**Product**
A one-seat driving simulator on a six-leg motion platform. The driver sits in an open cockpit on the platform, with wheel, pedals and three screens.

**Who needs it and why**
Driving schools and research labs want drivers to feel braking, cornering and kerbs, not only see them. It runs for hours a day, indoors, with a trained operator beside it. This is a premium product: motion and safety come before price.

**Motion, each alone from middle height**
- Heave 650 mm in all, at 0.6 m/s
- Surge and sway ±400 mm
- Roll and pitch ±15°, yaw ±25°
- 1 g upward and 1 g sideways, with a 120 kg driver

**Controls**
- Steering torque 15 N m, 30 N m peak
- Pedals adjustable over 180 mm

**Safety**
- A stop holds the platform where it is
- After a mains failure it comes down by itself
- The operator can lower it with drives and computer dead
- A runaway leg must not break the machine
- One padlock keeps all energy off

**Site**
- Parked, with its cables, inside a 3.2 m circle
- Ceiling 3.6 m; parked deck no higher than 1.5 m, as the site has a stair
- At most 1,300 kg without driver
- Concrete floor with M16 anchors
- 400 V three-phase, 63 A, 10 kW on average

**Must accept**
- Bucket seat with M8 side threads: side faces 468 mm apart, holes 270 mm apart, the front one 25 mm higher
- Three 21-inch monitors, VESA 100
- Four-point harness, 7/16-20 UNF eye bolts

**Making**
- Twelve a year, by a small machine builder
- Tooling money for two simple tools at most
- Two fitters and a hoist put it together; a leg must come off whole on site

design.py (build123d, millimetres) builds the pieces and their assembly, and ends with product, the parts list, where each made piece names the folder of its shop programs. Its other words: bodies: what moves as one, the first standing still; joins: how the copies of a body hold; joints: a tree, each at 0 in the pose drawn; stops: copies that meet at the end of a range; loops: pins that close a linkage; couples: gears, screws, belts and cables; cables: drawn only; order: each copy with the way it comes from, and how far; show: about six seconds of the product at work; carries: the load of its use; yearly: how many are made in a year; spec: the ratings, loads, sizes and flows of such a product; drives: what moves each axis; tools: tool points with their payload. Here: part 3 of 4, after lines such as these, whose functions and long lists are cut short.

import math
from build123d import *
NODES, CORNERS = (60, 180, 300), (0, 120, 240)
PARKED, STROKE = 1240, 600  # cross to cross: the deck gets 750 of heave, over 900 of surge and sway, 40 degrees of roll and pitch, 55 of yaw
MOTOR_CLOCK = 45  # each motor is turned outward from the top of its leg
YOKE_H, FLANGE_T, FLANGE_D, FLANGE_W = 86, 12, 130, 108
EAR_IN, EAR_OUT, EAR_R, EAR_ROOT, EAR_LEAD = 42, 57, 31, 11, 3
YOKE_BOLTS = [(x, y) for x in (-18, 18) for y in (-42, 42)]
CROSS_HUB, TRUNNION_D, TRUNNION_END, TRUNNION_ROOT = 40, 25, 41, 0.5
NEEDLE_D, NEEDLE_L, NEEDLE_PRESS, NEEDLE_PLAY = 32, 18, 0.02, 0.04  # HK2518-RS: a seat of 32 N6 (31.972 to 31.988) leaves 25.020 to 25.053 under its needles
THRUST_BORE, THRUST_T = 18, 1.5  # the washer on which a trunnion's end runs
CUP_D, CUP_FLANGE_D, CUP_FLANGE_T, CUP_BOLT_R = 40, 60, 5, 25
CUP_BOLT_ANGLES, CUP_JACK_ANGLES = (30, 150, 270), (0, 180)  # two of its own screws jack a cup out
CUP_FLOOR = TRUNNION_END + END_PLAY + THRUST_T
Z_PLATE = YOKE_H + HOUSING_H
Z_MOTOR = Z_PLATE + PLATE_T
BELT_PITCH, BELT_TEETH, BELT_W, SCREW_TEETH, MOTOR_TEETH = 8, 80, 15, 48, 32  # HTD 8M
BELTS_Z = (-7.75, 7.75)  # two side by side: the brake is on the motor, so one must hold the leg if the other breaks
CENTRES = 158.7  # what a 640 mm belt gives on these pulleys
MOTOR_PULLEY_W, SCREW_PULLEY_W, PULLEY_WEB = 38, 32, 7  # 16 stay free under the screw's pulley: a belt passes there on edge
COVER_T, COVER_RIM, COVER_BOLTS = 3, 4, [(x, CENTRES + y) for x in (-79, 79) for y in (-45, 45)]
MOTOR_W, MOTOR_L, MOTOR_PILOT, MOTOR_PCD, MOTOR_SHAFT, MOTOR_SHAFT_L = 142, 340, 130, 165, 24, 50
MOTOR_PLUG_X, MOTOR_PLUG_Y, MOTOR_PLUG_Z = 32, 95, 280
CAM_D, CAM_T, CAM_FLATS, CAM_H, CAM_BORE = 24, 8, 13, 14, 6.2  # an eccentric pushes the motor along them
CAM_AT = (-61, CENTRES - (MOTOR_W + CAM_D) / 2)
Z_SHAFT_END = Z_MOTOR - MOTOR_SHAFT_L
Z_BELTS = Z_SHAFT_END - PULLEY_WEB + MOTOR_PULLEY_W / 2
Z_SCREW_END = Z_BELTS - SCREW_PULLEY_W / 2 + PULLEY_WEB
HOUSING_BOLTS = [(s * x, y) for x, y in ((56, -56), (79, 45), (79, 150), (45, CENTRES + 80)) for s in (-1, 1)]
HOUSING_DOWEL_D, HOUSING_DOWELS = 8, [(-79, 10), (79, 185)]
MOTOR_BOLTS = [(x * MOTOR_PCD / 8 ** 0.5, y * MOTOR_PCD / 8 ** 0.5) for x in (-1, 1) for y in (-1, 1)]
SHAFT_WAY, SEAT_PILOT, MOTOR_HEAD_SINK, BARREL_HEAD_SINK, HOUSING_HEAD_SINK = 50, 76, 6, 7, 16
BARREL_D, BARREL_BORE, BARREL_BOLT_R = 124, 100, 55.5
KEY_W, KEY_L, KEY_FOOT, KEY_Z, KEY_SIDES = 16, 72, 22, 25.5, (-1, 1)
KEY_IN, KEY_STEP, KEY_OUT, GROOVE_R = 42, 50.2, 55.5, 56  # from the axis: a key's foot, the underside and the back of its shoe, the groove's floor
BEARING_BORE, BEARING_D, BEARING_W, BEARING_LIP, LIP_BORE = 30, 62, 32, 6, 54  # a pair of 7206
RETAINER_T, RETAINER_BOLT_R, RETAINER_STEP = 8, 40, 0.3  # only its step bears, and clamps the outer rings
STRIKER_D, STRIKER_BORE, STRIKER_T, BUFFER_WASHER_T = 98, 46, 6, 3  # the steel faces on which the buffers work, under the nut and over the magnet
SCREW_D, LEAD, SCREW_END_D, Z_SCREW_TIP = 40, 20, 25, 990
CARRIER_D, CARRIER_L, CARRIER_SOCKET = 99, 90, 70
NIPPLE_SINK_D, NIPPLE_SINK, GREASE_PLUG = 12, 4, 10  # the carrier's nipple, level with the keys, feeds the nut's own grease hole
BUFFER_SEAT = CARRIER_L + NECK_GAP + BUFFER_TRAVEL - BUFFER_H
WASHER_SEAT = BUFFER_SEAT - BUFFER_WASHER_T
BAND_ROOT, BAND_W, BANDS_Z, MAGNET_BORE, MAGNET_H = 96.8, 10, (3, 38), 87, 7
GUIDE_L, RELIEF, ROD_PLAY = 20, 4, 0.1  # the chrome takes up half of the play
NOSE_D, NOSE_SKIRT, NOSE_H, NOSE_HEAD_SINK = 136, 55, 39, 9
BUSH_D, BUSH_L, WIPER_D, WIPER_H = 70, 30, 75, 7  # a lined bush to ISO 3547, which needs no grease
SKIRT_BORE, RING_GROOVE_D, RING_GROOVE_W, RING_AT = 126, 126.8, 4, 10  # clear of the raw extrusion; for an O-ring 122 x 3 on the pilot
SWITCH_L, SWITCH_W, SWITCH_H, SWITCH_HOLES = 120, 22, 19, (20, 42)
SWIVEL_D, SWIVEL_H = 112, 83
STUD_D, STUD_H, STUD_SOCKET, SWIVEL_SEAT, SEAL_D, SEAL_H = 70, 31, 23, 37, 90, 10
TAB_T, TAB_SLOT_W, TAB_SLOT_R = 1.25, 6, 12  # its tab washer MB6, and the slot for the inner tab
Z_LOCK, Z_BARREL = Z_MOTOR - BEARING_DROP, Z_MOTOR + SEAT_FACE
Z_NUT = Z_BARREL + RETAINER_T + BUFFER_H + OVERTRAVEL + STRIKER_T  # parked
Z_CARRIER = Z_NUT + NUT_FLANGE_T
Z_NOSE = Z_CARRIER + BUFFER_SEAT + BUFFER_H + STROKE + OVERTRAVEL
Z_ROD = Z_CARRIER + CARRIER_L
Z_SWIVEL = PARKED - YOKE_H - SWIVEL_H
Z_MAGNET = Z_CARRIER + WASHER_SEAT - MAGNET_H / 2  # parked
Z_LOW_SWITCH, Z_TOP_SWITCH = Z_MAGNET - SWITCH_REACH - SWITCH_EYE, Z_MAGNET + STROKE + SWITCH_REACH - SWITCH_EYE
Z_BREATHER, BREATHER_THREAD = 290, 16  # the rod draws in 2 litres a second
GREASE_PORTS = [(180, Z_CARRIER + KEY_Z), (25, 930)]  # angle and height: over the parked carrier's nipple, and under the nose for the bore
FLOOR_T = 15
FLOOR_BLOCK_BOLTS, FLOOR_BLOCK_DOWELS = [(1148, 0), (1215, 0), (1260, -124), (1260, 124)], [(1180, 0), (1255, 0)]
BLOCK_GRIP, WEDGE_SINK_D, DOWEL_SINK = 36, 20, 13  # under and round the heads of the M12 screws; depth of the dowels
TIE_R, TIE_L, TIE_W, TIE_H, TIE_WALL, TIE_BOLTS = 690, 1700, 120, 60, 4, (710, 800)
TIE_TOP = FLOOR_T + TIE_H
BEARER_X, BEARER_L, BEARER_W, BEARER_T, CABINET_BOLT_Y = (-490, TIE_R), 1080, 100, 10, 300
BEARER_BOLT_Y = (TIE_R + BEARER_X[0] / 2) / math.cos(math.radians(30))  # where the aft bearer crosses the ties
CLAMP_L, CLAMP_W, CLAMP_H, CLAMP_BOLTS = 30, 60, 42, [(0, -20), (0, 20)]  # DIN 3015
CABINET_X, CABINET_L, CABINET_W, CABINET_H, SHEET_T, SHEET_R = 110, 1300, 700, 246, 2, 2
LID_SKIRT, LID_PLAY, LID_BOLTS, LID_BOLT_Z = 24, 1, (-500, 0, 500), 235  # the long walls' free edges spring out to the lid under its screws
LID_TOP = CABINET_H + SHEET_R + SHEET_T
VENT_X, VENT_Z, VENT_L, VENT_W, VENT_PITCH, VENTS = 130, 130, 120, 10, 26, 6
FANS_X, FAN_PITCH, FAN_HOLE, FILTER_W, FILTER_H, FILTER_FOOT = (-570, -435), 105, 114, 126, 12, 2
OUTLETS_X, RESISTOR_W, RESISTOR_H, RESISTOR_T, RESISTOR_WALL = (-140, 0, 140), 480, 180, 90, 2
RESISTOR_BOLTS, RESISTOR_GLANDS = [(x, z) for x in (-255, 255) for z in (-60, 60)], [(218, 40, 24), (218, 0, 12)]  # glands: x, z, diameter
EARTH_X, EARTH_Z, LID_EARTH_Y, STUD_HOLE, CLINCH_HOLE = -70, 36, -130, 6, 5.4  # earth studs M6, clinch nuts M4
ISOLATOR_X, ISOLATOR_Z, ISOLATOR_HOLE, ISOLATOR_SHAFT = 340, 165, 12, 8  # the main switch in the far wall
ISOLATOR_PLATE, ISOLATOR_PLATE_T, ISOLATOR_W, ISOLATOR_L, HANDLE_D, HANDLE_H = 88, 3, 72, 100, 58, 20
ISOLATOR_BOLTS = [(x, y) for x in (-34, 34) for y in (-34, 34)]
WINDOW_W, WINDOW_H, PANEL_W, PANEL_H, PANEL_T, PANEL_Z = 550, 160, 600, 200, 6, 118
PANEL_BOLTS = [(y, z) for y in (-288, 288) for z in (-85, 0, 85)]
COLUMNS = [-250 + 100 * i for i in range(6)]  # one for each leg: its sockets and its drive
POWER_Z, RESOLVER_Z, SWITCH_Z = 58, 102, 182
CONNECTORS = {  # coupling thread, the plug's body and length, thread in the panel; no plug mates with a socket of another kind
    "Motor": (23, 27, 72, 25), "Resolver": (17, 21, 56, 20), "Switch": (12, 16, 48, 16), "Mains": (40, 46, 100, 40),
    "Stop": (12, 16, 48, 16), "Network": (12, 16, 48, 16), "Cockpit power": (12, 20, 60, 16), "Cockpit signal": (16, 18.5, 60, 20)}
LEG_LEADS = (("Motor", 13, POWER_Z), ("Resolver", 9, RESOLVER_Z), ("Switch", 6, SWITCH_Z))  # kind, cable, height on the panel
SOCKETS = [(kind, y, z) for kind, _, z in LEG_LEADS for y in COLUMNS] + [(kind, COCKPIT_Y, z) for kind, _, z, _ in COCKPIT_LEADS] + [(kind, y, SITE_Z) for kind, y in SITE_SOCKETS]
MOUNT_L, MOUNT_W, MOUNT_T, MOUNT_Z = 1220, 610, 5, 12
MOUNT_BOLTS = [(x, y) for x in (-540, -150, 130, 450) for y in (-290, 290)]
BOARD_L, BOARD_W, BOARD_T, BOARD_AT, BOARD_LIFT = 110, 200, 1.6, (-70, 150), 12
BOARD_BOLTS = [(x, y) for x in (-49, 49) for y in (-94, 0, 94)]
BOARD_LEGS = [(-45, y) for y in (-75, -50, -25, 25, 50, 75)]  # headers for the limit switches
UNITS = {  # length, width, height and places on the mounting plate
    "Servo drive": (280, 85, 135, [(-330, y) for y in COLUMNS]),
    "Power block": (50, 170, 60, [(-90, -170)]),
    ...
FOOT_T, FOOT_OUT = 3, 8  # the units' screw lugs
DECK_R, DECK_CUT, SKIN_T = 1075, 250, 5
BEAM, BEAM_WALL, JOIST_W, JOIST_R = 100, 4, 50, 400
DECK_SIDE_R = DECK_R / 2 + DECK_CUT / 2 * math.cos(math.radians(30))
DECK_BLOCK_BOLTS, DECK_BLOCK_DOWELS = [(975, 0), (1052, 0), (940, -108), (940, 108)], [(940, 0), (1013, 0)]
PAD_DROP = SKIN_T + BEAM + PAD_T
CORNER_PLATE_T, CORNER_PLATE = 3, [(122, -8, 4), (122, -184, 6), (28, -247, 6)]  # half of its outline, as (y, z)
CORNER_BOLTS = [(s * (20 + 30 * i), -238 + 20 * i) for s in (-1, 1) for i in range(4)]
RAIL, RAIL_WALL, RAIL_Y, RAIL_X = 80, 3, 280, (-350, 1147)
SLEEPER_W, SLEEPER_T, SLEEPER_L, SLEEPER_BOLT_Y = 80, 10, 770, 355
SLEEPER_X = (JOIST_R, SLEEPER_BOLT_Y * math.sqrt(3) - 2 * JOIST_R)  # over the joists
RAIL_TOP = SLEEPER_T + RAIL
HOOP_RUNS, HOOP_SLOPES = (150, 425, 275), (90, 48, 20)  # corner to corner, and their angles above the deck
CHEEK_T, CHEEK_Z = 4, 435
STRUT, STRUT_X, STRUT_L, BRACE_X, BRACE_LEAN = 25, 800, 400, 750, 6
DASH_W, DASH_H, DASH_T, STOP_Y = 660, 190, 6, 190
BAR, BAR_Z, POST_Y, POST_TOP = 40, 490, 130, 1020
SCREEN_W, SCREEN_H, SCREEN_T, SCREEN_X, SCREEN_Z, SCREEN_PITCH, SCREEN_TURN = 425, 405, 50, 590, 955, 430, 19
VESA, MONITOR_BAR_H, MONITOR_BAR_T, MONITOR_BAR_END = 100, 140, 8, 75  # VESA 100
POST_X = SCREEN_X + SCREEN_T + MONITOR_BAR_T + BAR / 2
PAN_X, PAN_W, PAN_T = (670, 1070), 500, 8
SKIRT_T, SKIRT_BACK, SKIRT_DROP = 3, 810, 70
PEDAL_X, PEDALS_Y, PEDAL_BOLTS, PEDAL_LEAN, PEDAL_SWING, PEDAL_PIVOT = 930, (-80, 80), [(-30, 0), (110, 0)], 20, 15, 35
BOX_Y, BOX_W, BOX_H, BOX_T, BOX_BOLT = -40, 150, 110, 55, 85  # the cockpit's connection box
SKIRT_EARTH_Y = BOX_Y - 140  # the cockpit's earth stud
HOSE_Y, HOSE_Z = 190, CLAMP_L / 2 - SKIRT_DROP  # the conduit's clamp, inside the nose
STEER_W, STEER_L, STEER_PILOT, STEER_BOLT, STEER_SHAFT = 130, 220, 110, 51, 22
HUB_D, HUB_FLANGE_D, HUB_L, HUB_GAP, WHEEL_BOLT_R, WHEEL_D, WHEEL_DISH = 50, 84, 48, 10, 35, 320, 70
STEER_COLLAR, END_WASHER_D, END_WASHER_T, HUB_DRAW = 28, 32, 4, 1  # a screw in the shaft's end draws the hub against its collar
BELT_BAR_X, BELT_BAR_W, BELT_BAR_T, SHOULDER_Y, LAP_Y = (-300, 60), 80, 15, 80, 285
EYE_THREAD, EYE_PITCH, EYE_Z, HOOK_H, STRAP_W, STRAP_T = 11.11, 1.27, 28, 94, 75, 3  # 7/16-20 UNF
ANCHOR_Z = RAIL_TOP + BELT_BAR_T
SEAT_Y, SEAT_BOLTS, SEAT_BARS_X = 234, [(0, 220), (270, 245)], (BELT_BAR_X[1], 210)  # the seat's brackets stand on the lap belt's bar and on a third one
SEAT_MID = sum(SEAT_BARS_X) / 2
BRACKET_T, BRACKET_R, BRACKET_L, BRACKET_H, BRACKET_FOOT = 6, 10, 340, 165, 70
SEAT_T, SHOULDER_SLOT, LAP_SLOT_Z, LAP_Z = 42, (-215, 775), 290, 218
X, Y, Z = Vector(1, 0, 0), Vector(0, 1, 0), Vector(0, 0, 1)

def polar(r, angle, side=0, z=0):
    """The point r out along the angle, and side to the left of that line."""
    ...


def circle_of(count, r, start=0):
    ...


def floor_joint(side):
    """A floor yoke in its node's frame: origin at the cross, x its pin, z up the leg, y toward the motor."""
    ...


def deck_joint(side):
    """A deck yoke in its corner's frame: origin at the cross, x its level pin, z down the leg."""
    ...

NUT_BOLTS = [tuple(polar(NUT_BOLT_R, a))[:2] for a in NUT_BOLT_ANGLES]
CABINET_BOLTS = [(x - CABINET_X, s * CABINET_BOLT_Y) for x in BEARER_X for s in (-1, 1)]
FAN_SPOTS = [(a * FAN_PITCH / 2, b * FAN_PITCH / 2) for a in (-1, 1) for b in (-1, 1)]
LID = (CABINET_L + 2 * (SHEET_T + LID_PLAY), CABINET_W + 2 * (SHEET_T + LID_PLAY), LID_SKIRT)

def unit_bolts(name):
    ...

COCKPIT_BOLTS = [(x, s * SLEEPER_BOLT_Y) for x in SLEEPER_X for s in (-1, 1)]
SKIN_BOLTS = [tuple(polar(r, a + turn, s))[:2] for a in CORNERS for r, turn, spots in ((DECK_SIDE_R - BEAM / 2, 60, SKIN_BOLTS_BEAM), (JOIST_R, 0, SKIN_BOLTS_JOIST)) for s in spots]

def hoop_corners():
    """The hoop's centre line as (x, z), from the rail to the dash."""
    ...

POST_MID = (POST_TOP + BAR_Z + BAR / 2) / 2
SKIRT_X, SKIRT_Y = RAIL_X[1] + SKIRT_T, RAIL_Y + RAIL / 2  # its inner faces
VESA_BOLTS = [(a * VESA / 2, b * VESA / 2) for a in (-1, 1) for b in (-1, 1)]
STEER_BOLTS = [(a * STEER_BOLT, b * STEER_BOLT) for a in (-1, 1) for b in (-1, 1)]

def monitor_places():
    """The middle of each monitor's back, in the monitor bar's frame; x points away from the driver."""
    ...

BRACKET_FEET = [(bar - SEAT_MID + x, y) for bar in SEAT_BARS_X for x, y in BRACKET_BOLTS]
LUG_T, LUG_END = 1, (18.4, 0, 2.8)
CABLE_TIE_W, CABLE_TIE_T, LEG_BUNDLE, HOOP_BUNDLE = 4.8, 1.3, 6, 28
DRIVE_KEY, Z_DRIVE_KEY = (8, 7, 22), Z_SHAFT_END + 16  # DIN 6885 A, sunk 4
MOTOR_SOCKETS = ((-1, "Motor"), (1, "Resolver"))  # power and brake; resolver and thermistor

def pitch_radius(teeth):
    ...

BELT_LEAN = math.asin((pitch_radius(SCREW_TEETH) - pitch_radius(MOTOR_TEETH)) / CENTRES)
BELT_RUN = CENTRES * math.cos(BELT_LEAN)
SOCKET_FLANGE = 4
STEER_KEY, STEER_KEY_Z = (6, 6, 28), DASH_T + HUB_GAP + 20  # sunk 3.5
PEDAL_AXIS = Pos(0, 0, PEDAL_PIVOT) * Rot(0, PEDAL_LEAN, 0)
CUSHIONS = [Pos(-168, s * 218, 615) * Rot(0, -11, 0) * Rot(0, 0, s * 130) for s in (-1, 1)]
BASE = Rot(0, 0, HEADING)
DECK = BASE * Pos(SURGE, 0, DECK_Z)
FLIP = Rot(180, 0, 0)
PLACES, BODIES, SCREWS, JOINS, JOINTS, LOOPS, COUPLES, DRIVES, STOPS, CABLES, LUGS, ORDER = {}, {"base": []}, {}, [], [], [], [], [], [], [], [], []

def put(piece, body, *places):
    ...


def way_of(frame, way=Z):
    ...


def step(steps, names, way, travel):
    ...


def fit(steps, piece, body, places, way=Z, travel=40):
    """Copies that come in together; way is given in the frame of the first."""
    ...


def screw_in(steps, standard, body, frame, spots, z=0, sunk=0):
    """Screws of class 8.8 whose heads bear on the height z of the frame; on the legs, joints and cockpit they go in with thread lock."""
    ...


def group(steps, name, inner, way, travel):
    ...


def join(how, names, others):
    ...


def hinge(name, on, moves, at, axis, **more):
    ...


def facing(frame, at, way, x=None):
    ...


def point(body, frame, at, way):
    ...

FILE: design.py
def run(body, frame, corners, r):
    """A cable's points along straight runs with bends of radius r."""
    corners = [Vector(c) for c in corners]
    ways = [(b - a).normalized() for a, b in zip(corners, corners[1:])]
    points = [(corners[0], ways[0])]
    for corner, a, b in zip(corners[1:], ways, ways[1:]):
        reach = r * math.tan(math.radians(a.get_angle(b) / 2))
        points += [(corner - a * reach, a), (corner + b * reach, b)]
    points.append((corners[-1], ways[-1]))
    return [point(body, frame, at, way) for i, (at, way) in enumerate(points) if i == 0 or (at - points[i - 1][0]).length > 0.5]


def cable(d, finish, through):
    CABLES.append({"d": d, "finish": finish, "through": through})


def bolt_yoke(steps, body, frame):
    """A straight socket drives the screws while the fork is empty; on site a ring spanner reaches them from the side, so a leg comes off with both cardans closed."""
    yoke = fit(steps, "Yoke", body, frame, Z, 20)
    screw_in(steps, "ISO4017 M10x30", body, frame, YOKE_BOLTS, FLANGE_T - YOKE_H)
    return yoke


def close_cups(steps, body, yoke):
    for s in (-1, 1):
        frame, inner = facing(yoke, (0, 0, 0), s * X, s * Y), []
        cup = fit(inner, "Bearing cup", body, frame)
        fit(inner, "Thrust washer", body, frame * Pos(0, 0, CUP_FLOOR - THRUST_T), -Z, 25)
        join("press", fit(inner, "Needle bearing", body, frame * Pos(0, 0, CUP_FLOOR - THRUST_T - NEEDLE_L), -Z, 25), cup)
        group(steps, cup[0].lower(), inner, way_of(frame), 45)
        screw_in(steps, "ISO4762 M5x16", body, frame, [tuple(polar(CUP_BOLT_R, a))[:2] for a in CUP_BOLT_ANGLES], EAR_OUT + CUP_FLANGE_T)


def lock_bearing(steps, body, frame, travel):
    fit(steps, "Tab washer", body, frame, Z, travel)
    fit(steps, "Locknut", body, frame * Pos(0, 0, TAB_T), Z, travel)


def bolt_block(steps, piece, body, frame, plate, face, way, bolts, dowels):
    """A wedge on its plate, whose face is at that height and looks along way."""
    seat = frame * Pos(0, 0, face) * (FLIP if way < 0 else Location())
    join("press", fit(steps, "Dowel 10x24", body, [seat * Pos(x, y, -12) for x, y in dowels], Z, 20), plate)
    fit(steps, piece, body, frame, way * Z, 20)
    screw_in(steps, "ISO4762 M12x50", body, seat, bolts, BLOCK_GRIP)  # 40 N m, which the aluminium under their heads bears


def earth_stud(steps, body, frame, sheet, thickness):
    """A stud on bare metal with a ring terminal under a lock nut; the frame lies on the sheet's far face."""
    join("press", fit(steps, "Earth stud", body, frame, -Z, 20), sheet)
    fit(steps, "Ring terminal", body, frame * Pos(0, 0, thickness), Z, 20)
    fit(steps, "Nut M6", body, frame * Pos(0, 0, thickness + LUG_T), Z, 20)
    LUGS.append(frame * Pos(0, 0, thickness) * Pos(LUG_END))


def lay_floor():
    """The frame stands by itself; for use, the site sets its own anchors through the floor plates."""
    ties = {}
    for node in NODES:
        frame = BASE * Rot(0, 0, node)
        bolt_block(ORDER, "Floor block", "base", frame, fit(ORDER, "Floor plate", "base", frame), FLOOR_T, 1, FLOOR_BLOCK_BOLTS, FLOOR_BLOCK_DOWELS)
    for corner in CORNERS:
        tie = BASE * Rot(0, 0, corner - 90) * Pos(0, TIE_R, FLOOR_T + TIE_H / 2)
        ties[corner] = fit(ORDER, "Floor tie", "base", tie)
        screw_in(ORDER, "ISO4762 M12x16", "base", tie, [(s * x, 0) for s in (-1, 1) for x in TIE_BOLTS], TIE_WALL - TIE_H / 2)
    for x, under in zip(BEARER_X, ((120, 240), (0, 0))):
        bearer = BASE * Pos(x, 0, TIE_TOP)
        for s, corner in zip((1, -1), under):
            join("crimp", fit(ORDER, "Rivet nut", "base", bearer * Pos(0, s * BEARER_BOLT_Y), Z, 25), ties[corner])
        fit(ORDER, "Cabinet bearer", "base", bearer)
        screw_in(ORDER, "ISO4762 M8x30", "base", bearer, [(0, s * BEARER_BOLT_Y) for s in (-1, 1)], BEARER_T)
    for node in NODES:
        for side in (1, -1):
            bolt_yoke(ORDER, "base", BASE * Rot(0, 0, node) * floor_joint(side).location)


CABINET = BASE * Pos(CABINET_X, 0, TIE_TOP + BEARER_T)
MOUNT_TOP = MOUNT_Z + MOUNT_T
SOCKET_X = -CABINET_L / 2 - PANEL_T


def socket_place(y, z):
    return facing(CABINET, (SOCKET_X, y, z), -X)

def fit_cabinet():
    inner = []
    cabinet = fit(inner, "Cabinet", "base", CABINET)
    join("press", fit(inner, "Standoff", "base", [CABINET * Pos(p) for p in MOUNT_BOLTS], -Z, 20), cabinet)
    seats = [[facing(CABINET, (x, s * (CABINET_W / 2 - SHEET_T), LID_BOLT_Z), -s * Y) for x in LID_BOLTS] for s in (-1, 1)]
    for places in seats + [[facing(CABINET, (SHEET_T - CABINET_L / 2, y, PANEL_Z + z), X) for y, z in PANEL_BOLTS]]:
        join("press", fit(inner, "Clinch nut", "base", places, Z, 10), cabinet)
    earth_stud(inner, "base", facing(CABINET, (EARTH_X, -CABINET_W / 2, EARTH_Z), Y, -X), cabinet, SHEET_T)
    for x in FANS_X:
        wall = facing(CABINET, (x, -CABINET_W / 2, VENT_Z), -Y, X)
        fit(inner, "Fan", "base", wall * FLIP * Pos(0, 0, SHEET_T))
        fit(inner, "Fan filter", "base", wall)
        screw_in(inner, "ISO7380 M4x12", "base", wall, FAN_SPOTS, FILTER_FOOT, FILTER_H)
    wall = facing(CABINET, (0, -CABINET_W / 2, VENT_Z), -Y, X)
    fit(inner, "Braking resistor", "base", wall)
    screw_in(inner, "ISO4762 M6x16", "base", wall, RESISTOR_BOLTS, RESISTOR_WALL)
    fit(inner, "Nut M6", "base", [wall * Pos(*p, -SHEET_T) * FLIP for p in RESISTOR_BOLTS], Z, 20)
    panel = facing(CABINET, (-CABINET_L / 2, 0, PANEL_Z), -X, Y) * Rot(0, 0, 180)
    fit(inner, "Socket panel", "base", panel)
    screw_in(inner, "ISO7380 M4x12", "base", panel, PANEL_BOLTS, PANEL_T)
    for kind in CONNECTORS:
        fit(inner, f"{kind} socket", "base", [socket_place(y, z) for name, y, z in SOCKETS if name == kind], Z, 20)
    group(ORDER, "cabinet", inner, Z, 100)
    screw_in(ORDER, "ISO4762 M8x10", "base", CABINET, CABINET_BOLTS, SHEET_T)
    inner, top = [], CABINET * Pos(0, 0, MOUNT_TOP)
    fit(inner, "Mounting plate", "base", CABINET * Pos(0, 0, MOUNT_Z))
    for name, (*_, spots) in UNITS.items():
        fit(inner, name, "base", [top * Pos(p) for p in spots])
    screw_in(inner, "ISO4762 M5x8", "base", top, [p for name in UNITS for p in unit_bolts(name)], FOOT_T)
    board = top * Pos(*BOARD_AT, 0)
    fit(inner, "Board pillar", "base", [board * Pos(p) for p in BOARD_BOLTS], Z, 10)
    fit(inner, "Logic board", "base", board * Pos(0, 0, BOARD_LIFT))
    screw_in(inner, "ISO4762 M3x6", "base", board, BOARD_BOLTS, BOARD_LIFT + BOARD_T)
    group(ORDER, "electrics", inner, Z, 260)
    screw_in(ORDER, "ISO4762 M6x12", "base", top, MOUNT_BOLTS)
    wall = facing(CABINET, (ISOLATOR_X, -CABINET_W / 2, ISOLATOR_Z), -Y, X)
    fit(ORDER, "Main switch", "base", wall * FLIP * Pos(0, 0, SHEET_T), -Y, 130)
    front = step(ORDER, put("Switch plate", "base", wall) + put("Switch handle", "switch handle", wall), way_of(wall), 20)
    screw_in(ORDER, "ISO7380 M4x12", "base", wall, ISOLATOR_BOLTS, ISOLATOR_PLATE_T)
    hinge("main switch", "base", "switch handle", wall.position, way_of(wall), range=[0, 90], holds_by=front)  # from on to off; the unit's own detent keeps both
    inner, lid = [], CABINET * Pos(0, 0, LID_TOP) * FLIP
    earth_stud(inner, "base", lid * Pos(EARTH_X, -LID_EARTH_Y), fit(inner, "Cabinet lid", "base", lid), SHEET_T)
    group(ORDER, "lid", inner, Z, 40)
    for s in (-1, 1):
        screw_in(ORDER, "ISO7380 M4x12", "base", facing(CABINET, (0, s * LID[1] / 2, LID_BOLT_Z), s * Y, X), [(x, 0) for x in LID_BOLTS])


def leg_ends(node, side, deck=DECK):
    return Plane(BASE * Rot(0, 0, node) * floor_joint(side).location), Plane(deck * Rot(0, 0, node + 60 * side) * deck_joint(-side).location)


def cardan(fixed, toward):
    """The frames of the cross and of the leg's end, and the two pivots' angles from the mid-stroke stance."""
    pin = toward.cross(fixed.x_dir).normalized()
    cross = Plane(fixed.origin, x_dir=fixed.x_dir, z_dir=fixed.x_dir.cross(pin))
    angles = math.degrees(math.asin(pin.dot(fixed.z_dir))), math.degrees(math.asin(toward.dot(fixed.x_dir)))
    return cross, Plane(fixed.origin, x_dir=pin.cross(toward), z_dir=toward), angles


LEGS = [(node, side) for node in NODES for side in (1, -1)]
LENGTHS = [(head.origin - foot.origin).length for foot, head in (leg_ends(*leg) for leg in LEGS)]
LEG_YOKE = FLIP * Rot(0, 0, 90)
MOTOR_TURN = 180 - math.degrees(BELT_LEAN + (BELT_PITCH / 2 - BELT_RUN) / pitch_radius(MOTOR_TEETH))  # the pulleys' grooves meet the belt's teeth
SCREW_TURN = 180 - math.degrees(BELT_LEAN + BELT_PITCH / 2 / pitch_radius(SCREW_TEETH))


def fit_leg(k, node, side):
    barrel, screw, rotor, rod, head, low, high = (f"{word} {k}" for word in ("barrel", "screw", "rotor", "rod", "swivel", "lower cross", "upper cross"))
    foot, top = leg_ends(node, side)
    along, out = (top.origin - foot.origin).normalized(), LENGTHS[k - 1] - PARKED
    (low_cross, leg, low_angles), (high_cross, neck, high_angles) = cardan(foot, along), cardan(top, -along)
    frame, steps = leg.location, []

    def at(z, y=0):
        return frame * Pos(0, y, z)

    # The thrust bearing in its seat
    seat = fit(steps, "Bearing seat", barrel, at(Z_MOTOR))
    join("press", fit(steps, "Barrel seal", barrel, at(Z_BARREL + RING_AT), Z, 75), seat)  # each O-ring only lies in its groove, squeezed by 20%
    step(steps, put("Bearing outer", barrel, at(Z_LOCK)) + put("Bearing inner", screw, at(Z_LOCK)), along, 120)
    retainer = fit(steps, "Bearing retainer", barrel, at(Z_BARREL), Z, 90)
    screw_in(steps, "ISO10642 M6x20", barrel, at(Z_BARREL), circle_of(4, RETAINER_BOLT_R), RETAINER_T)
    join("press", fit(steps, "Lower buffer", barrel, at(Z_BARREL + RETAINER_T), Z, 80), retainer)

    # Screw, nut, carrier and rod
    inner, turned = [], frame * Rot(0, 0, SCREW_TURN)
    pair = step(inner, put("Ball screw", screw, turned) + put("Ball nut", rod, at(Z_NUT + out)), along, 10)
    carrier = fit(inner, "Nut carrier", rod, at(Z_CARRIER + out), Z, 780)
    fit(inner, "Striker plate", rod, at(Z_NUT + out) * FLIP, Z, 520)
    screw_in(inner, "ISO10642 M8x35", rod, at(Z_NUT + out) * FLIP, NUT_BOLTS, STRIKER_T)
    inner.append({"put": put("Guide band", rod, *[at(Z_CARRIER + out + z) for z in BANDS_Z]), "in_place": "opened"})
    for s in KEY_SIDES:
        fit(inner, "Guide key", rod, facing(at(Z_CARRIER + out), (0, s * KEY_IN, KEY_Z), s * Y, Z), Z, 20)
    fit(inner, "Flush nipple", rod, facing(at(Z_CARRIER + out), (NIPPLE_SINK - CARRIER_D / 2, 0, KEY_Z), -X), Z, 15)
    join("glue", fit(inner, "Ring magnet", rod, at(Z_MAGNET + out - MAGNET_H / 2), Z, 680), carrier)
    fit(inner, "Buffer washer", rod, at(Z_CARRIER + out + WASHER_SEAT), Z, 680)
    join("press", fit(inner, "Upper buffer", rod, at(Z_CARRIER + out + BUFFER_SEAT), Z, 680), carrier)
    fit(inner, "Tip guide", screw, at(Z_SCREW_TIP))
    inner.append({"put": put("Circlip", screw, at(Z_SCREW_TIP + GUIDE_L + 0.15)), "in_place": "opened"})
    fit(inner, "Rod", rod, at(Z_ROD + out), Z, 680)  # both of its threads go in with thread lock
    group(steps, f"spindle {k}", inner, along, 170)
    lock_bearing(steps, screw, turned * Pos(0, 0, Z_LOCK) * FLIP, 70)

    # Barrel and nose
    tube = fit(steps, "Barrel", barrel, at(Z_BARREL), Z, 1300)
    plate = fit(steps, "Drive plate", barrel, at(Z_PLATE), -Z, 60)
    screw_in(steps, "ISO4762 M6x45", barrel, at(Z_PLATE + BARREL_HEAD_SINK) * FLIP, circle_of(8, BARREL_BOLT_R, 22.5))
    inner, clock = [], 90 - side * MOTOR_CLOCK
    nose = at(Z_NOSE) * Rot(0, 0, clock)
    cap = fit(inner, "Nose cap", barrel, nose)
    join("press", fit(inner, "Rod bush", barrel, nose, -Z, 100), cap)
    join("press", fit(inner, "Wiper", barrel, nose * Pos(0, 0, NOSE_H - WIPER_H), Z, 15), cap)
    join("press", fit(inner, "Barrel seal", barrel, nose * Pos(0, 0, -RING_AT), -Z, 50), cap)
    group(steps, f"nose {k}", inner, along, 560)
    screw_in(steps, "ISO4762 M6x45", barrel, nose, circle_of(8, BARREL_BOLT_R, 22.5), NOSE_H - NOSE_HEAD_SINK)
    for switch in (nose * Pos(NOSE_D / 2, 0, Z_TOP_SWITCH - Z_NOSE), at(Z_LOW_SWITCH) * Pos(BARREL_D / 2, 0, 0)):
        fit(steps, "Limit switch", barrel, switch, X)
        screw_in(steps, "ISO4762 M4x25", barrel, facing(switch, (0, 0, 0), X, Z), [(z, 0) for z in SWITCH_HOLES], SWITCH_H)
    for a, z in GREASE_PORTS:
        fit(steps, "Grease plug", barrel, facing(frame, polar(BARREL_D / 2, a, 0, z), polar(1, a), polar(1, a - 90)), Z, 12)
    fit(steps, "Breather", barrel, facing(frame, (0, -BARREL_D / 2, Z_BREATHER), -Y), Z, 10)

    # Motor, belt and housing
    motor, spun = at(Z_MOTOR, CENTRES), at(0, CENTRES) * Rot(0, 0, MOTOR_TURN)
    parts = put("Servo motor", barrel, motor) + put("Motor shaft", rotor, spun * Pos(0, 0, Z_MOTOR))
    step(steps, parts + put("Resolver cover", barrel, motor * Pos(0, 0, MOTOR_L)) + put("Rating plate", barrel, facing(motor, (MOTOR_W / 2, -12, MOTOR_L - 48), X, Y)), along, 70)
    sink = at(Z_PLATE + MOTOR_HEAD_SINK, CENTRES) * FLIP
    fit(steps, "Washer M10", barrel, [sink * Pos(p) for p in MOTOR_BOLTS], Z, 10)
    screw_in(steps, "ISO4762 M10x25", barrel, sink, MOTOR_BOLTS, 2)  # tightened once the cam has set the belts
    fit(steps, "Tension cam", barrel, at(Z_MOTOR) * Pos(CAM_AT), Z, 20)
    screw_in(steps, "ISO4762 M6x25", barrel, at(Z_MOTOR), [CAM_AT], CAM_H)
    pulleys, shafts = [], (("Motor pulley", rotor, spun, MOTOR_SHAFT, Z_SHAFT_END - PULLEY_WEB), ("Screw pulley", screw, turned, SCREW_END_D, Z_SCREW_END - PULLEY_WEB))
    for piece, body, shaft, d, z in shafts:
        fit(steps, "Drive key", body, shaft * Pos(d / 2 - 4, 0, Z_DRIVE_KEY), X, 10)
        pulleys += fit(steps, piece, body, shaft * Pos(0, 0, z), -Z)
    belts = put("Belt", barrel, *[at(Z_BELTS + z) * Rot(0, 0, 90) for z in BELTS_Z])
    steps.append({"put": belts, "in_place": "wound"})  # the endless belts slide on together with the motor's pulley
    for _, body, shaft, _, z in shafts:  # the motor's brake holds both shafts while they are tightened
        screw_in(steps, "ISO10642 M8x20", body, shaft * Pos(0, 0, z) * FLIP, [(0, 0)])
    join("press", fit(steps, "Dowel 8x20", barrel, [at(Z_PLATE - 10) * Pos(p) for p in HOUSING_DOWELS], -Z, 20), plate)
    fit(steps, "Belt housing", barrel, at(YOKE_H), -Z, 65)
    screw_in(steps, "ISO4762 M8x70", barrel, at(YOKE_H) * Rot(0, 180, 0), HOUSING_BOLTS, -HOUSING_HEAD_SINK)
    bolt_yoke(steps, barrel, frame * LEG_YOKE)
    fit(steps, "Belt cover", barrel, at(YOKE_H - COVER_T), -Z, 20)
    screw_in(steps, "ISO7380 M5x12", barrel, at(YOKE_H) * Rot(0, 180, 0), COVER_BOLTS, COVER_T)

    # Swivel
    inner, stud, yoke = [], at(Z_SWIVEL + out), neck.location * LEG_YOKE
    fit(steps, "Rod stud", rod, stud)
    housing = fit(inner, "Swivel housing", head, yoke * Pos(0, 0, -YOKE_H - SWIVEL_H))
    join("press", fit(inner, "Swivel seal", head, stud * Pos(0, 0, SEAL_H) * FLIP, Z, 15), housing)
    group(steps, f"swivel housing {k}", inner, along, 90)
    step(steps, put("Bearing outer", head, stud * Pos(0, 0, SWIVEL_SEAT)) + put("Bearing inner", rod, stud * Pos(0, 0, SWIVEL_SEAT)), along, 50)
    lock_bearing(steps, rod, stud * Pos(0, 0, SWIVEL_SEAT + BEARING_W), 20)
    fit(steps, "Swivel sleeve", head, stud * Pos(0, 0, SWIVEL_SEAT + BEARING_W), Z, 20)
    bolt_yoke(steps, head, yoke)

    # A cross in each end
    for body, cross, holder, end, turn in ((low, low_cross, barrel, frame, 180), (high, high_cross, head, neck.location, 0)):  # the nipples point to the open side
        step(steps, put("Cross", body, cross.location * FLIP), -way_of(end), 70)
        fit(steps, "Grease nipple", body, cross.location * FLIP * Pos(0, 0, CROSS_HUB / 2) * Rot(0, 0, turn), Z, 10)
        close_cups(steps, holder, end * LEG_YOKE)
    group(ORDER, f"leg {k}", steps, low_cross.z_dir, 90)  # in the shop each leg is parked, and leans on a trestle until the deck is on
    close_cups(ORDER, "base", foot.location)

    hinge(f"lower pivot {k}a", "base", low, foot.origin, foot.x_dir, range=[-40 - low_angles[0], 40 - low_angles[0]])
    hinge(f"lower pivot {k}b", low, barrel, foot.origin, leg.y_dir, range=[-40 - low_angles[1], 40 - low_angles[1]])
    JOINTS.append({"name": f"leg {k}", "type": "slide", "on": barrel, "moves": rod, "at": at(Z_NOSE).position, "axis": along, "range": [-out, STROKE - out]})
    hinge(f"screw {k}", barrel, screw, at(Z_LOCK + BEARING_W / 2).position, along)
    hinge(f"motor {k}", barrel, rotor, motor.position, along)
    hinge(f"swivel {k}", rod, head, (stud * Pos(0, 0, SWIVEL_SEAT + BEARING_W / 2)).position, along)
    hinge(f"upper pivot {k}a", head, high, top.origin, -neck.y_dir, range=[-45 - high_angles[1], 45 - high_angles[1]])
    if k == 1:
        hinge("upper pivot 1b", high, "deck", top.origin, -top.x_dir, range=[-45 - high_angles[0], 45 - high_angles[0]])
    else:  # the two trunnions that run in the deck's yoke close this leg's loop
        LOOPS.extend({"between": [high, "deck"], "at": top.origin + top.x_dir * s * (TRUNNION_END - NEEDLE_L / 2), "axis": top.x_dir} for s in (-1, 1))
    COUPLES.append({"follows": f"screw {k}", "drive": f"leg {k}", "ratio": -360 / LEAD, "between": pair, "unit": True})
    COUPLES.extend({"follows": f"motor {k}", "drive": f"screw {k}", "between": pulleys, "belt": belt} for belt in belts)
    # 12 N m x 1.5 on a 20 mm lead at 89% gives 5 kN, and 2,700 rpm gives 600 mm/s. Of the 35 N m peak, 24 give 10 kN; the rest speeds up rotor and screw.
    DRIVES.append({"joint": f"leg {k}", "by": parts, "rated": 5000, "peak": 10000, "speed": 600, "brake": True})
    return frame, clock, tube


def fit_deck():
    steps, middle = [], -SKIN_T - BEAM / 2
    tubes = {name: [fit(steps, name, "deck", DECK * Rot(0, 0, a + turn - 90) * Pos(0, r, middle), Z, 110) for a in CORNERS]
             for name, turn, r in (("Deck beam", 60, DECK_SIDE_R - BEAM / 2), ("Deck corner", 0, DECK_R - BEAM / 2), ("Deck joist", 0, JOIST_R))}
    pads = [fit(steps, "Deck pad", "deck", DECK * Rot(0, 0, a) * Pos(0, 0, -PAD_DROP), -Z) for a in CORNERS]
    for i, pad in enumerate(pads):  # MAG welds
        join("weld", tubes["Deck corner"][i] + tubes["Deck joist"][i] + pad, tubes["Deck beam"][i] + tubes["Deck beam"][i - 1])
        join("weld", pad, tubes["Deck corner"][i])
    fit(steps, "Deck skin", "deck", DECK * Pos(0, 0, -SKIN_T))
    screw_in(steps, "ISO10642 M4x10", "deck", DECK, SKIN_BOLTS)
    for a, pad in zip(CORNERS, pads):
        bolt_block(steps, "Deck block", "deck", DECK * Rot(0, 0, a), pad, -PAD_DROP, -1, DECK_BLOCK_BOLTS, DECK_BLOCK_DOWELS)
        face = facing(DECK * Rot(0, 0, a), (DECK_R, 0, 0), X, Y)
        fit(steps, "Corner plate", "deck", face)
        screw_in(steps, "ISO4762 M6x12", "deck", face, CORNER_BOLTS, CORNER_PLATE_T)
    for leg in LEGS:
        bolt_yoke(steps, "deck", leg_ends(*leg)[1].location)
    group(ORDER, "deck", steps, Z, 200)
    for leg in LEGS:
        close_cups(ORDER, "deck", leg_ends(*leg)[1].location)


DASH_AT = hoop_corners()[-1]
DASH = facing(DECK, (DASH_AT.X, 0, DASH_AT.Y), X.rotate(Axis.Y, 180 + HOOP_SLOPES[-1]), -Y)
MONITOR_BAR = DECK * Pos(SCREEN_X + SCREEN_T, 0, SCREEN_Z)
BOX = DECK * Pos(SKIRT_X, BOX_Y, 0)


def upright(x, y, z):
    return facing(DECK, (x, y, z), X, Z)


def side_plate(y):
    return DECK * Plane.XZ.offset(-y).location


def weld_cockpit(steps):
    """MAG welds throughout."""
    sleepers = fit(steps, "Sleeper", "deck", [DECK * Pos(x, 0, 0) for x in SLEEPER_X])
    rails = fit(steps, "Rail", "deck", [DECK * Pos(sum(RAIL_X) / 2, s * RAIL_Y, RAIL_TOP - RAIL / 2) * Rot(90 - 90 * s, 0, 0) for s in (1, -1)])
    plates = fit(steps, "Harness bar", "deck", [DECK * Pos(x, 0, RAIL_TOP) for x in (*BELT_BAR_X, SEAT_BARS_X[1])])
    skirt = fit(steps, "Nose skirt", "deck", DECK, X, 360)
    join("weld", rails, sleepers + plates + skirt)
    cheeks, hoops, lean = [], [], Z.rotate(Axis.Y, -BRACE_LEAN)
    for s, rail in zip((1, -1), rails):
        y = s * (RAIL_Y - CHEEK_T / 2 - STRUT / 2)
        hoop = fit(steps, "Hoop", "deck", DECK * Pos(0, s * RAIL_Y, 0))
        cheek = step(steps, put("Dash cheek", "deck", side_plate(s * RAIL_Y + CHEEK_T / 2)), way_of(DECK, -Z), 60)
        props = put("Strut", "deck", upright(STRUT_X, y, RAIL_TOP + STRUT_L / 2)) + put("Brace", "deck", facing(DECK, Vector(BRACE_X, y, RAIL_TOP) + lean * STRUT_L / 2, Y, lean))
        step(steps, props, way_of(DECK, -s * Y), 40)
        join("weld", hoop + props, [rail, *cheek])
        cheeks, hoops = cheeks + cheek, hoops + hoop
    pan = put("Foot pan", "deck", DECK * Pos(0, 0, RAIL_TOP))
    steps.append({"put": pan, "path": [Z * 20, way_of(DECK, -X) * (PAN_X[1] - RAIL_X[0])]})  # it slides in from aft, between the struts
    join("weld", rails, pan)
    bar = fit(steps, "Dash bar", "deck", DECK * Pos(POST_X, 0, BAR_Z) * Rot(0, 0, 90), Y, 120)
    posts = fit(steps, "Monitor post", "deck", [upright(POST_X, s * POST_Y, POST_MID) for s in (1, -1)], X)
    join("weld", bar, cheeks + posts)
    join("weld", fit(steps, "Monitor bar", "deck", MONITOR_BAR, Z, 160), posts)
    join("weld", fit(steps, "Dash", "deck", DASH), hoops + cheeks)
    for s, rail, post in zip((1, -1), rails, posts):
        join("press", fit(steps, "Rail plug", "deck", facing(DECK, (RAIL_X[0], s * RAIL_Y, RAIL_TOP - RAIL / 2), -X, Y), Z, 20), [rail])
        join("press", fit(steps, "Post plug", "deck", DECK * Pos(POST_X, s * POST_Y, POST_TOP), Z, 20), [post])
    earth_stud(steps, "deck", facing(DECK, (SKIRT_X + SKIRT_T, SKIRT_EARTH_Y, 0), -X, -Z), skirt, SKIRT_T)
    return hoops[:1]


def fit_cockpit():
    steps = []
    left_hoop = weld_cockpit(steps)
    fit(steps, "Connection box", "deck", BOX, -X, 20)
    screw_in(steps, "ISO7380 M5x16", "deck", facing(BOX, (0, 0, 0), X, Y), [(s * BOX_BOLT, 0) for s in (-1, 1)], SKIRT_T)
    for s in (-1, 1):  # the nuts come up from below, beside the box's sockets
        nut = put("Nut M5", "deck", facing(BOX, (-FOOT_T, s * BOX_BOLT, 0), -X, Z))
        steps.append({"put": nut, "path": [way_of(DECK, -X) * 12, way_of(DECK, s * Y) * 25, -Z * 100]})
    clamp = facing(DECK, (SKIRT_X, HOSE_Y, HOSE_Z), -X, Z)
    fit(steps, "Hose clamp", "deck", clamp, Z, 20)
    screw_in(steps, "ISO4762 M6x55", "deck", clamp * FLIP, CLAMP_BOLTS, SKIRT_T)
    fit(steps, "Nut M6", "deck", [clamp * Pos(*p, CLAMP_H) for p in CLAMP_BOLTS], Z, 15)
    for name, y in zip(("throttle", "brake pedal"), PEDALS_Y):
        frame = DECK * Pos(PEDAL_X, y, RAIL_TOP + PAN_T)
        pedal = step(steps, put("Pedal base", "deck", frame) + put("Pedal lever", name, frame * PEDAL_AXIS), Z, 30)
        screw_in(steps, "ISO4762 M8x16", "deck", frame, PEDAL_BOLTS, 8)
        hinge(name, "deck", name, (frame * PEDAL_AXIS).position, way_of(DECK, Y), range=[0, PEDAL_SWING], holds_by=pedal)  # the unit's own spring returns it to its stop
        STOPS.extend({"joint": name, "at": a, "between": pedal} for a in (0, PEDAL_SWING))
    motor = step(steps, put("Steering motor", "deck", DASH * FLIP) + put("Steering shaft", "wheel", DASH * FLIP), -way_of(DASH), 70)
    screw_in(steps, "ISO4762 M8x16", "deck", DASH, STEER_BOLTS, DASH_T)
    hub = DASH * Pos(0, 0, DASH_T + HUB_GAP)
    fit(steps, "Steering key", "wheel", DASH * Pos(STEER_SHAFT / 2 - 3.5, 0, STEER_KEY_Z), X, 10)
    fit(steps, "Wheel hub", "wheel", hub, Z, 55)
    fit(steps, "End washer", "wheel", hub * Pos(0, 0, HUB_L), Z, 10)
    screw_in(steps, "ISO4762 M8x20", "wheel", hub, [(0, 0)], HUB_L + END_WASHER_T)
    screw_in(steps, "ISO4026 M6x10", "wheel", facing(hub, (STEER_SHAFT / 2 + 12.5, 0, 20), X), [(0, 0)])
    fit(steps, "Stop button", "deck", DASH * Pos(-STOP_Y, 0, DASH_T), Z, 30)
    fit(steps, "Stop contacts", "deck", DASH * Pos(-STOP_Y, 0, 0) * FLIP, Z, 20)
    fit(steps, "Steering wheel", "wheel", hub * Pos(0, 0, HUB_L))
    screw_in(steps, "ISO4762 M5x12", "wheel", hub, circle_of(6, WHEEL_BOLT_R, 30), HUB_L + 4)
    hinge("steering", "deck", "wheel", DASH.position, way_of(DASH), range=[-450, 450])
    DRIVES.append({"joint": "steering", "by": motor, "rated": 15, "peak": 30, "speed": 1000})
    for place in monitor_places():
        frame = MONITOR_BAR * place
        step(steps, put("Monitor", "deck", frame) + put("Screen", "deck", frame), Z, 420)
        screw_in(steps, "ISO4762 M4x16", "deck", facing(frame, (0, 0, 0), X, Y), VESA_BOLTS, MONITOR_BAR_T)
    for s in (1, -1):
        bracket = DECK * Pos(SEAT_MID, s * (SEAT_Y + BRACKET_T), ANCHOR_Z) * Rot(0, 0, 90 + 90 * s)
        fit(steps, "Seat bracket", "deck", bracket)
        screw_in(steps, "ISO4762 M8x20", "deck", bracket, BRACKET_FEET, BRACKET_T)
    step(steps, put("Seat", "deck", DECK) + put("Wing pad", "deck", *[DECK * c for c in CUSHIONS]), Z, 200)
    for s in (1, -1):
        screw_in(steps, "ISO4762 M8x20", "deck", facing(DECK, (0, s * (SEAT_Y + BRACKET_T), 0), s * Y, X), [(x, -s * z) for x, z in SEAT_BOLTS])
    anchors = [DECK * Pos(x, s * y, ANCHOR_Z) * Rot(0, 0, turn) for x, y, turn in zip(BELT_BAR_X, (SHOULDER_Y, LAP_Y), (0, 90)) for s in (1, -1)]
    for anchor in anchors:
        step(steps, put("Eye bolt", "deck", anchor) + put("Snap hook", "deck", anchor), Z, 20)
    steps.append({"put": put("Harness", "deck", DECK), "in_place": "threaded"})
    fit(steps, "Buckle", "deck", DECK * Pos(BELT_BAR_X[1], 0, LAP_Z + STRAP_T / 2))
    group(ORDER, "cockpit", steps, Z, 150)
    screw_in(ORDER, "ISO4762 M10x35", "deck", DECK, COCKPIT_BOLTS, SLEEPER_T)
    under = [DECK * Pos(x, y, -SKIN_T - BEAM_WALL) * FLIP for x, y in COCKPIT_BOLTS]
    fit(ORDER, "Washer M10", "deck", under, Z, BEAM + 10)
    fit(ORDER, "Nut M10", "deck", [u * Pos(0, 0, 2) for u in under], Z, BEAM + 10)
    return left_hoop


# Supplies and circuits
# - 400 V three-phase, 15 A average, from the site's lockable isolator: mains socket (70 A), main switch, main breaker, filter, two contactors in series and power block in 10 mm2,
#   then a fused 2.5 mm2 lead to each of the six servo drives. The drives' power limit holds the peak to 63 A, which is all six legs at 10 kN and 600 mm/s.
# - Batteries, 24 V, fused at 40 A, in 6 mm2: both poles pass the main switch, so that one padlock keeps mains and batteries off, and then the battery contactor.
#   Its coil hangs on the safety controller through the early-break contact of the site's isolator (stop socket): opening that drops the batteries before the mains go,
#   and the deck stays on its brakes. Without mains the controller opens it once the deck is parked, after 10 minutes, or at 22 V. Only the mains can pull it in again.
# - DC link, 560 to 780 V, 52 A: two single cores of 10 mm2 from drive to drive and on to the braking chopper. Six legs return 32 kW at most and 2 kW in steady full heave;
#   the resistor takes 40 kW and 2.5 kW. When its 24 V goes, the chopper drains the link to under 60 V within a second.
# - 230 V, 6 A: from the fused transformer, which taps the filter, to the power supply and the monitors. The steering amplifier has a core of its own,
#   which passes the fourth poles of both contactors.
# - 24 V, 20 A: the power supply, backed by the batteries, feeds only the fuse block (6 mm2), whose ways limit their current, so that a short leaves the others up:
#   each fan 1 A (0.25 mm2); logic board 1 A, motion computer 2 A, speed monitor 2 A, safety controller with all coils 4 A (0.5 mm2); drives' logic 6 A, brakes 8 A (1.5 mm2).
# - Each leg: motor (22 A peak) and brake (24 V, 0.9 A) hang on their drive by the power cable, through the resting contacts of the leg's lowering relay.
#   All brake current passes the brake relay. Resolver and thermistor come by the resolver cable; the speed monitor excites the resolver, and it and the drive each read it.
# - The speed monitor stops the machine when a leg passes 630 mm/s, a limit that falls to 100 mm/s over the last 80 mm of each end, and is 100 mm/s for homing and lowering.
# - Each limit switch has two contacts, and stays open until the magnet has come back. Through the logic board one goes to the lower or upper limit input of the leg's own drive,
#   which bars that way and homes on the lower one; the other lies in the loop of all twelve, which the safety controller reads with test pulses.
# - The driver's stop button and the operator's stop, gate switch and keys (stop socket) are read on two channels by the safety controller. A stop or an open limit loop
#   sets safe torque off on the six leg drives and on the steering amplifier within 15 ms, and opens the brake relay and both contactors, each by an output of its own.
#   It stays so until the operator's reset key is turned and all mirror contacts report open. The chopper's fault and the resistor's thermal switch stop it too.
#   While the reset key is held, the limit loop is muted for homing. The safety controller reports its state to the motion computer by the field bus.
# - Return to park, when the mains fail with both isolators on and no stop set: the return-home unit feeds the DC link from the batteries (25 A), and the drives lower the deck at 30 mm/s.
# - Rescue needs no drive and no computer. While the operator holds the lowering key, the safety controller pulls in the six lowering relays: each takes its motor off the drive
#   and on to three 4.7 ohm resistors in star, and its brake on to the brake relay, which closes once all six report so. A leg then sinks at 25 mm/s for each kN on it.
#   One that passes 100 mm/s, as with a broken motor lead, opens the brake relay again, so that it is let down in steps of some 10 mm.
# - The pedals' sensors and the steering amplifier reach the motion computer by the field bus in the cockpit's signal cable; the host talks to it over Ethernet.
# - Video: the host's image computer plugs into the second network socket, which is looped through to the cockpit's network cable; the connection box decodes it for the three monitors.
# - The earth bar bonds the mains socket with its panel, the drives, and the studs in cabinet and lid. Each motor and the resistor are earthed through their cables,
#   and the cockpit through its power cable and a stud.
GREY, BLACK, GREEN, PLUS, MINUS = "#8c8f8c plastic", "black plastic", "#4a9a3c plastic", "red plastic", "blue plastic"
LANE, DROP_X, LANE_R, LOOP_R = 15, -675, 870, 1380  # the cables lie side by side on the floor outside the ties, and cross over them to the cabinet


def plug_in(kind, y, z):
    """A plug on the cabinet's panel, and where its cable leaves it."""
    fit(ORDER, f"{kind} plug", "base", socket_place(y, z) * Pos(0, 0, SOCKET_FLANGE), Z, 110)
    return Vector(CABINET_X + SOCKET_X - SOCKET_FLANGE - CONNECTORS[kind][2], y, CABINET.position.Z + z)


def tie_cables(piece, body, places, tube):
    ties = put(piece, body, *places)
    ORDER.append({"put": ties, "in_place": "tied"})
    join("tie", ties, tube)

def wire_leg(k, node, side, frame, clock, tube):
    barrel = f"barrel {k}"
    hand, rank = {(60, -1): (1, 0), (60, 1): (1, 1), (180, -1): (1, 2), (180, 1): (-1, 2), (300, -1): (-1, 1), (300, 1): (-1, 0)}[node, side]
    column, tie = hand * COLUMNS[-1 - rank], hand * 120
    starts = []
    for s, kind in MOTOR_SOCKETS:
        plug = frame * Pos(s * MOTOR_PLUG_X, CENTRES + MOTOR_PLUG_Y, Z_MOTOR + MOTOR_PLUG_Z) * FLIP
        fit(ORDER, f"{kind} coupling", barrel, plug, Z, 20)
        starts.append([point(barrel, plug, Z * CONNECTORS[kind][2], Z), point(barrel, plug, (0, -30, 200), (0, -0.35, 1))])  # they bow clear of the belt housing
    foot, beside = Vector((BARREL_D + LEG_BUNDLE) / 2, 0, Z_LOW_SWITCH - SWITCH_L / 2), MOTOR_W / 2 + 12
    starts.append(run(barrel, frame, [foot, foot - Z * 40, (beside, 70, foot.Z - 40), (beside, CENTRES + 80, foot.Z - 40), (beside, CENTRES + 100, foot.Z - 70)], 20))
    for j, ((kind, d, z), start) in enumerate(zip(LEG_LEADS, starts)):
        lane = 3 * rank + j
        x, r, low = DROP_X - LANE * lane, LANE_R + LANE * (lane if rank < 2 else 2 - j), d / 2 + 0.5
        turn = hand * (1 if rank == 2 else -1)
        loop = polar(r, tie, turn * (LOOP_R - r / 2) / math.cos(math.radians(30)), low)
        over = [(x, hand * (out + x / 2) / math.cos(math.radians(30)), height) for out, height in ((r, low), (TIE_R + TIE_W / 2 + 15, TIE_TOP + low + 1), (TIE_R - TIE_W / 2 + 10, TIE_TOP + low + 1))]
        end = plug_in(kind, column, z)
        cable(d, GREY, start + run("base", BASE, [loop, *over, (x, column, end.Z), end], 3.2 * d))
    top, nose, r = Z_TOP_SWITCH + SWITCH_L / 2, NOSE_D / 2 + 10, foot.X
    down = run(barrel, frame * Rot(0, 0, clock), [(nose, 0, top), (nose, 0, top + 30), (nose + 28, 0, top + 30), (nose + 28, 0, Z_NOSE - 40), (r, 0, Z_NOSE - 120), (r, 0, 800)], 13)
    twist = [point(barrel, frame, polar(r, clock * (1 - i / 4), 0, 800 - 80 * i), polar(0, clock * (1 - i / 4), -r * math.radians(clock / 4), -80)) for i in (1, 2, 3)]
    cable(4, BLACK, down + twist + [point(barrel, frame, foot + Z * (SWITCH_L + 60), -Z), point(barrel, frame, foot + Z * SWITCH_L, -Z)])
    tie_cables("Leg tie", barrel, [frame * Rot(0, 0, a) * Pos(0, 0, z) for a, z in ((clock, 850), (clock / 2, 640), (0, foot.Z - 6))], tube)
    inside, (length, *_) = SOCKET_X + PANEL_T + 8, UNITS["Servo drive"]
    rear = UNITS["Servo drive"][3][0][0] - length / 2
    (_, power, _), (_, resolver, _), _ = LEG_LEADS
    near, far = (UNITS["Lowering relay"][3][0][0] + s * UNITS["Lowering relay"][0] / 2 for s in (-1, 1))
    for d, z, a, b in ((power, POWER_Z, inside, near), (power, POWER_Z, far, rear), (resolver, RESOLVER_Z, inside, rear)):
        cable(d, GREY, run("base", CABINET, [(a, column, z), (b, column, z)], 0))
    end = header(BOARD_LEGS[COLUMNS.index(column)])
    cable(5, GREY, run("base", CABINET, [(inside, column, SWITCH_Z), (rear + 150, column, SWITCH_Z), (end.X, end.Y, SWITCH_Z), end], 20))


BOARD_TOP = MOUNT_TOP + BOARD_LIFT + BOARD_T + 12  # the leads end in the plugs of its headers


def terminal(name, end, y=0, copy=0):
    length, _, height, spots = UNITS[name]
    return Vector(spots[copy][0] + end * (length / 2 - 12), spots[copy][1] + y, MOUNT_TOP + height)


def header(spot):
    return Vector(BOARD_AT[0] + spot[0], BOARD_AT[1] + spot[1], BOARD_TOP)
